**Kick-off: KF50 centering ring with a mesh screen**

Service teams on laboratory and process vacuum lines lose backing pumps, valves and gauges to flakes, wafer chips and dropped screws. They want protection inside an existing flange joint, without lengthening the line. We will make a KF50 centering ring with a mesh screen across its bore.

**Fit.** Two ISO 2861 KF50 flanges, 75 mm outside, each with a recess 52.2 mm across and 2.5 mm deep. The standard clamp closes them to a metal stop with the faces 3.9 mm apart. Nothing may project past the flange edge when clamped.

**Screening.** Stop round particles of 0.25 mm and larger. Keep a clear diameter of at least 42 mm and at least 30% open area in the screen. Flow is one way. A clogged screen must carry 100 mbar without breaking or lifting. One full atmosphere, once, may ruin it but must not send pieces into the pump.

**Vacuum.** Atmosphere down to 1e-7 mbar; helium leak below 1e-8 mbar l/s. Gases are air, nitrogen and argon, from -20 to 150 °C.

**Service.** The seal is changed by hand on site, and a general stockist's spare must also fit.

**Business.** 3,000 a year, at a factory cost under 15 dollars.

We are a vacuum seal and fittings maker with rubber presses, ovens, CNC milling and turning, TIG and laser welding, brazing, tumbling, cleaning and leak testing. Our suppliers cover bar, tube, sheet, castings, stampings, filter media, elastomers and plating.

## Design

**1. What the joint and the screen must carry**

The flanges fix most of the outside. The ring must enter two recesses, hold the faces 3.9 mm apart and put a seal between them. My freedom lies in the seal section, the bore and the way the screen is held.

The screen load depends on the clear bore. At the 46.3 mm I settle on below, the area is π/4 × 46.3² = 1,684 mm². The brief's 100 mbar gives 0.01 × 1,684 = 16.8 N. I design for 18 N. A fully blocked screen under one atmosphere sees about 170 N.

**2. One seal round the edge, not one on each face**

Two face seals would need two grooves back to back in a 3.9 mm web, which leaves no useful depth. One O-ring round the web's edge touches both flanges and needs one groove.

The stop distance picks the cord from the stock sections:

- 3.53 mm is thinner than the 3.9 mm gap and never seals.
- 6.99 mm would be squeezed (6.99 - 3.9) / 6.99 = 44%, which is too much.
- 5.33 mm, thinned to 5.30 mm by its stretch, is squeezed (5.30 - 3.9) / 5.30 = 26%. I take this one.

The cord stands 0.7 mm proud of each side of the web, so the flanges meet rubber first and then stop on metal.

**3. A concave seat that holds the rubber against the atmosphere**

Outside air pushes the O-ring inward, so the web's edge must back it. The groove has a 2.65 mm radius, half the stretched cord, and a root diameter of 54.7 mm. In a 56 mm web it is 0.65 mm deep and leaves a land of 0.2 mm on each side. The outer side is open, so the squeezed rubber can bulge freely.

The O-ring is 54.1 mm inside when free, so the seat stretches it 1.1%. A stock AS568-330, 53.34 mm inside, stretches 2.5% in the same groove and is still squeezed 26%. That meets the stockist's-spare requirement.

**4. Lips that centre but never bottom**

Both lips are 52 mm across in a 52.2 mm recess, so each flange is centred within 0.1 mm. They are 2.05 mm high, which leaves 0.45 mm to the recess floor, so the web alone sets the stop. Overall height is 3.9 + 2 × 2.05 = 8 mm. A 0.2 mm chamfer leads each lip in. A flange can sit hard to one side, where a sharp recess edge would ride on a plain 0.1 mm root radius and miss the stop by up to 0.1 mm. Flanges already in service can't be counted on to have that edge broken, so a relief in the web's face at each lip's root, 0.5 mm wide and 0.2 mm deep, sinks the radius below the stop. It leaves 1.5 mm of face for the flange to land on, and opens into the lip's play, so it traps no gas.

**5. Choosing the weave**

An etched plate could give similar openings, but it would be made specially for us. Woven 304 cloth is a stock filter medium. The particle size and open area together settle the mesh. With 0.15 mm wire:

| Mesh per inch | Opening | Open area | Result |
|---|---|---|---|
| 60 | 0.27 mm | 42% | passes 0.25 mm particles |
| 70 | 0.21 mm | 34% | meets both at nominal size |
| 80 | 0.17 mm | 28% | too closed |

I take 70 mesh, as a 49.6 mm disc with a 0.2 mm fused edge that holds the wire ends.

**6. A welded ledge instead of a retainer**

A pressed retaining ring would add a part and trap gas behind it. Glue would outgas and limit the temperature. I lay the disc on a ledge in the bore and laser weld it all round.

The ledge steps from a 50 mm bore to a 46.3 mm clear bore. Its flat runs from 46.9 to 49.8 mm, so the cloth laps it by 1.35 mm, and by 0.95 mm with the smallest disc pushed to one side. A 48 mm clear bore would cut that worst lap to about 0.1 mm.

The ledge sits at mid-height. The cloth is then 3.7 mm below the upper rim, and there is 4 mm of bore below it to take any sag. Fitted with the 50 mm side upstream, the flow presses the cloth onto the ledge, and the weld keeps its rim from being drawn inward. The ledge's inner edge has a 0.3 mm radius, twice the wire diameter, so that it does not notch the wires.

I add no support bars, because they would block flow. At one atmosphere I estimate a sag of 1.1 mm. The tension is then p·a²/(4 × sag) = 0.1 × 23.15² / 4.4 = 12 N/mm. With 2.76 wires of 0.0177 mm² per millimetre, that is about 250 MPa. This would dish soft 304 wire, but it is about half its tensile strength.

**7. Materials and processes at 3,000 a year**

- **Ring body: 304 stainless, turned from thick-walled tube.** It welds to the 304 cloth, which aluminium would not, and needs no plating. The 15 dollar limit decides for tube, since solid bar would lose over 80% of its volume as swarf. A casting would still need every working face turned. Both bores, the ledge, lips, web, reliefs and groove are cut in one chucking, so they run true to each other. The parted end is the lower lip's rim, which touches nothing. The thinnest wall, at the upper lip, is 1 mm below its chamfers.
- **O-ring: FKM, 75 Shore A, compression moulded in our own presses.** Nitrile would not last at 150 °C. The mould parts at the equator, which keeps flash off the two sealing crowns.
- **Screen: bought as cleaned, laser-cut discs.** Weaving is no work for us at this volume.

**8. Order of assembly**

1. Wash and dry the body and disc.
2. Set the body in a copper nest, ledge up.
3. Drop in the disc and hold it flat.
4. Tack at four opposed points, then run a pulsed laser seam round the ledge under argon.
5. Inspect against a light for gaps wider than a mesh opening. Clean and passivate.
6. Stretch the O-ring over the web, untwisted. It comes after welding so that it sees no heat.
7. Leak test samples and bag each ring, with the flow direction printed on the bag.

**9. Check against the brief**

| Target | Verdict |
|---|---|
| Flange recesses and 3.9 mm stop | Met: 52 mm lips, 2.05 mm high, 3.9 mm web, with reliefs that let a flange hard to one side reach the stop |
| Inside the 75 mm flange edge | Met: 65.3 mm with the O-ring fitted, about 68 mm when squeezed |
| Stop 0.25 mm round particles | Met only at the weave's nominal 0.21 mm; the cloth's specification must still hold its largest single opening below 0.25 mm; the rim relies on the light inspection |
| Clear diameter 42 mm | Met: 46.3 mm |
| Open area 30% | Met: 34% |
| Clogged screen, 100 mbar | To be tested |
| One atmosphere, no loose pieces | To be tested |
| 1e-7 mbar and helium leak below 1e-8 mbar l/s | To be tested |
| Air, nitrogen, argon | Met: 304 and FKM suit all three |
| -20 to 150 °C | Materials suit it; sealing at -20 °C, near FKM's cold limit, is to be tested |
| Seal changed by hand, stock spare fits | Met: AS568-330 at 2.5% stretch |
| Factory cost under 15 dollars | Not costed; served by tube stock, one chucking, stock cloth and no retainer |

Weak spots, which I accept except where one is left open:

- Bending at the ledge's edge is estimated at up to 260 MPa under 18 N, so the cloth may take a slight set there. A full atmosphere or a hard thumb will dish it for good.
- Nothing prevents fitting the ring upside down. The weld then carries the push on the screen as well as the inward pull, so the instructions printed on the bag show the flow direction. The bag won't stay with the ring, so this point remains open: the body needs a flow mark, which isn't in the model yet, and the screen's load tests must be run in reverse too.
- A torn screen means a new assembly, though the O-ring can be replaced alone.
- The solid wall below the ledge brings the mass to 36 g, heavy for such a ring. An undercut there would save about 6 g but add a cut.

design.py (build123d, millimetres) builds the pieces and their assembly, and ends with product, the parts list, where each made piece names the folder of its shop programs. Its other words: joins: how the copies of a body hold; order: each copy with the way it comes from, and how far; part_of: the larger machine; yearly: how many are made in a year; spec: the ratings, loads, sizes and flows of such a product.

FILE: design.py
import math

from build123d import *


STEEL = "stainless steel 304"
RUBBER = "rubber FKM"  # 75 Shore A

# Ring body
LIP_D = 52  # ISO 2861 DN50: enters the flange's recess of 52.2 x 2.5
WEB_T = 3.9  # ISO 2861: the stop between the flange faces
HEIGHT = 8
WEB_D = 56
BORE_D = 50
CLEAR_D = 46.3
LEDGE_Z = 4  # the step between the bores carries the screen
LIP_CHAMFER = 0.2  # leads the lip into the flange
BORE_CHAMFER = 0.3
RELIEF_W = 0.5  # cut in the web's face at each lip's root
RELIEF_DEPTH = 0.2  # sinks the root radius, so that a flange hard to one side reaches the web
RELIEF_R = 0.1
LEDGE_ROOT_R = 0.1  # clears the screen's edge
LEDGE_EDGE_R = 0.3  # the loaded screen bends over it without being notched
GROOVE_D = 54.7  # root of the O-ring's seat
GROOVE_R = 2.65  # cradles the cord and leaves a land of 0.2 each side
MID_Z = HEIGHT / 2
LIP_H = (HEIGHT - WEB_T) / 2

# O-ring, drawn as moulded; its seat stretches it 1.1%, to 65.3 outside
CORD_D = 5.33  # AS568 300-series cord; the flanges squeeze it 26%
O_RING_GRIP = 0.3  # interference a side, which keeps it tight in the groove
O_RING_ID = GROOVE_D - 2 * O_RING_GRIP

# Screen, plain weave with openings of 0.21
SCREEN_D = 49.6  # cut within 0.2, it lies flat and laps the ledge's flat by 0.9 at least
MESH = 70  # wires an inch
PITCH = 25.4 / MESH
WIRE_D = 0.15
SCREEN_T = 0.31
FUSED_EDGE = 0.2  # holds the wire ends, so that none is shed
WEAVE_ANGLE = 45


def make_ring_body():
    with BuildPart() as body:
        with BuildSketch(Plane.XZ) as section:
            # Lips and web
            with Locations((CLEAR_D / 2, MID_Z)):
                Rectangle((LIP_D - CLEAR_D) / 2, HEIGHT, align=(Align.MIN, Align.CENTER))
                Rectangle((WEB_D - CLEAR_D) / 2, WEB_T, align=(Align.MIN, Align.CENTER))
            # Counterbore for the screen
            with Locations((0, LEDGE_Z)):
                Rectangle(BORE_D / 2, HEIGHT, align=Align.MIN, mode=Mode.SUBTRACT)
            # O-ring groove
            with Locations((GROOVE_D / 2 + GROOVE_R, MID_Z)):
                Circle(GROOVE_R, mode=Mode.SUBTRACT)
            # Reliefs at the lips' roots
            with Locations((LIP_D / 2, LIP_H), (LIP_D / 2, HEIGHT - LIP_H)):
                Rectangle(RELIEF_W, 2 * RELIEF_DEPTH, align=(Align.MIN, Align.CENTER), mode=Mode.SUBTRACT)

            def corners(d, *heights):
                return [section.vertices().sort_by_distance((d / 2, z))[0] for z in heights]

            chamfer(corners(LIP_D, 0, HEIGHT), LIP_CHAMFER)
            chamfer(corners(CLEAR_D, 0) + corners(BORE_D, HEIGHT), BORE_CHAMFER)
            floors = (LIP_H + RELIEF_DEPTH, HEIGHT - LIP_H - RELIEF_DEPTH)
            fillet(corners(LIP_D, *floors) + corners(LIP_D + 2 * RELIEF_W, *floors), RELIEF_R)
            fillet(corners(BORE_D, LEDGE_Z), LEDGE_ROOT_R)
            fillet(corners(CLEAR_D, LEDGE_Z), LEDGE_EDGE_R)
        revolve(axis=Axis.Z)
    return body.part


def make_screen():
    reach = (SCREEN_D - FUSED_EDGE) / 2
    count = int((SCREEN_D / 2 - FUSED_EDGE - WIRE_D) / PITCH)
    offsets = [k * PITCH for k in range(-count, count + 1)]
    with BuildPart() as screen:
        # Fused edge
        with BuildSketch():
            Circle(SCREEN_D / 2)
            Circle(SCREEN_D / 2 - FUSED_EDGE, mode=Mode.SUBTRACT)
        extrude(amount=SCREEN_T)
        # Warp and weft lie straight, without the crimp of the weave
        for plane, z in ((Plane.XZ, SCREEN_T / 4), (Plane.YZ, SCREEN_T * 3 / 4)):
            wires = []
            for offset in offsets:
                chord = 2 * math.sqrt(reach**2 - offset**2)
                with Locations(plane * Pos(offset, z)):
                    wires.append(Cylinder(WIRE_D / 2, chord, mode=Mode.PRIVATE))
            add(wires)
    return screen.part


def make_o_ring():
    with BuildPart() as o_ring:
        Torus((O_RING_ID + CORD_D) / 2, CORD_D / 2)
    return o_ring.part


if __name__ == "__main__":
    assembly = Compound(children=[
        Location((0, 0, 0)) * make_ring_body(),  # Ring body-1
        Location((0, 0, LEDGE_Z), (0, 0, WEAVE_ANGLE)) * make_screen(),  # Screen-1
        Location((0, 0, MID_Z)) * make_o_ring(),  # O-ring-1
    ])

product = {
    "name": "KF50 centering ring with mesh screen",
    "yearly": 3000,
    "part_of": "KF50 vacuum line",
    "pieces": {
        "Ring body": {"folder": "ring_body", "material": STEEL, "finish": "stainless steel"},
        "Screen": {"bought": f"woven wire cloth disc {SCREEN_D}, {MESH} mesh x {WIRE_D} wire, stainless 304, fused edge",
                   "material": STEEL, "finish": "stainless steel", "grams": 1.6},
        "O-ring": {"folder": "o_ring", "material": RUBBER, "finish": "black rubber"},
    },
    "joins": [["Screen-1", "Ring body-1", "weld"]],  # pulsed laser seam round the ledge, across every wire
    "order": [
        {"put": ["Ring body-1"]},
        {"put": ["Screen-1"], "from": [0, 0, 1], "travel": 10},
        {"put": ["O-ring-1"], "from": [0, 0, 1], "travel": 10},  # stretched over the web after welding
    ],
    "spec": {
        "mates": [["Ring body-1", "KF50 ring"]],
        "size": [65, 65, HEIGHT],
        "grams": 36,
        "vacuum": ["Ring body-1", "Screen-1", "O-ring-1"],
        "wetted": ["Ring body-1", "Screen-1", "O-ring-1"],
        "meets": ["air", "N2", "Ar"],
        "mbar": 1e-7,
        "bake_c": 150,
        "range_c": [-20, 150],
        "flows": [{"of": "air", "bar": 1, "in": [0, 0, HEIGHT - 1], "out": [0, 0, 1]}],  # line pressure, absolute
        "loads": [{"on": "Screen-1", "newtons": 18, "way": [0, 0, -1]}],  # 100 mbar across a clogged screen; a full bar would dish it
    },
}
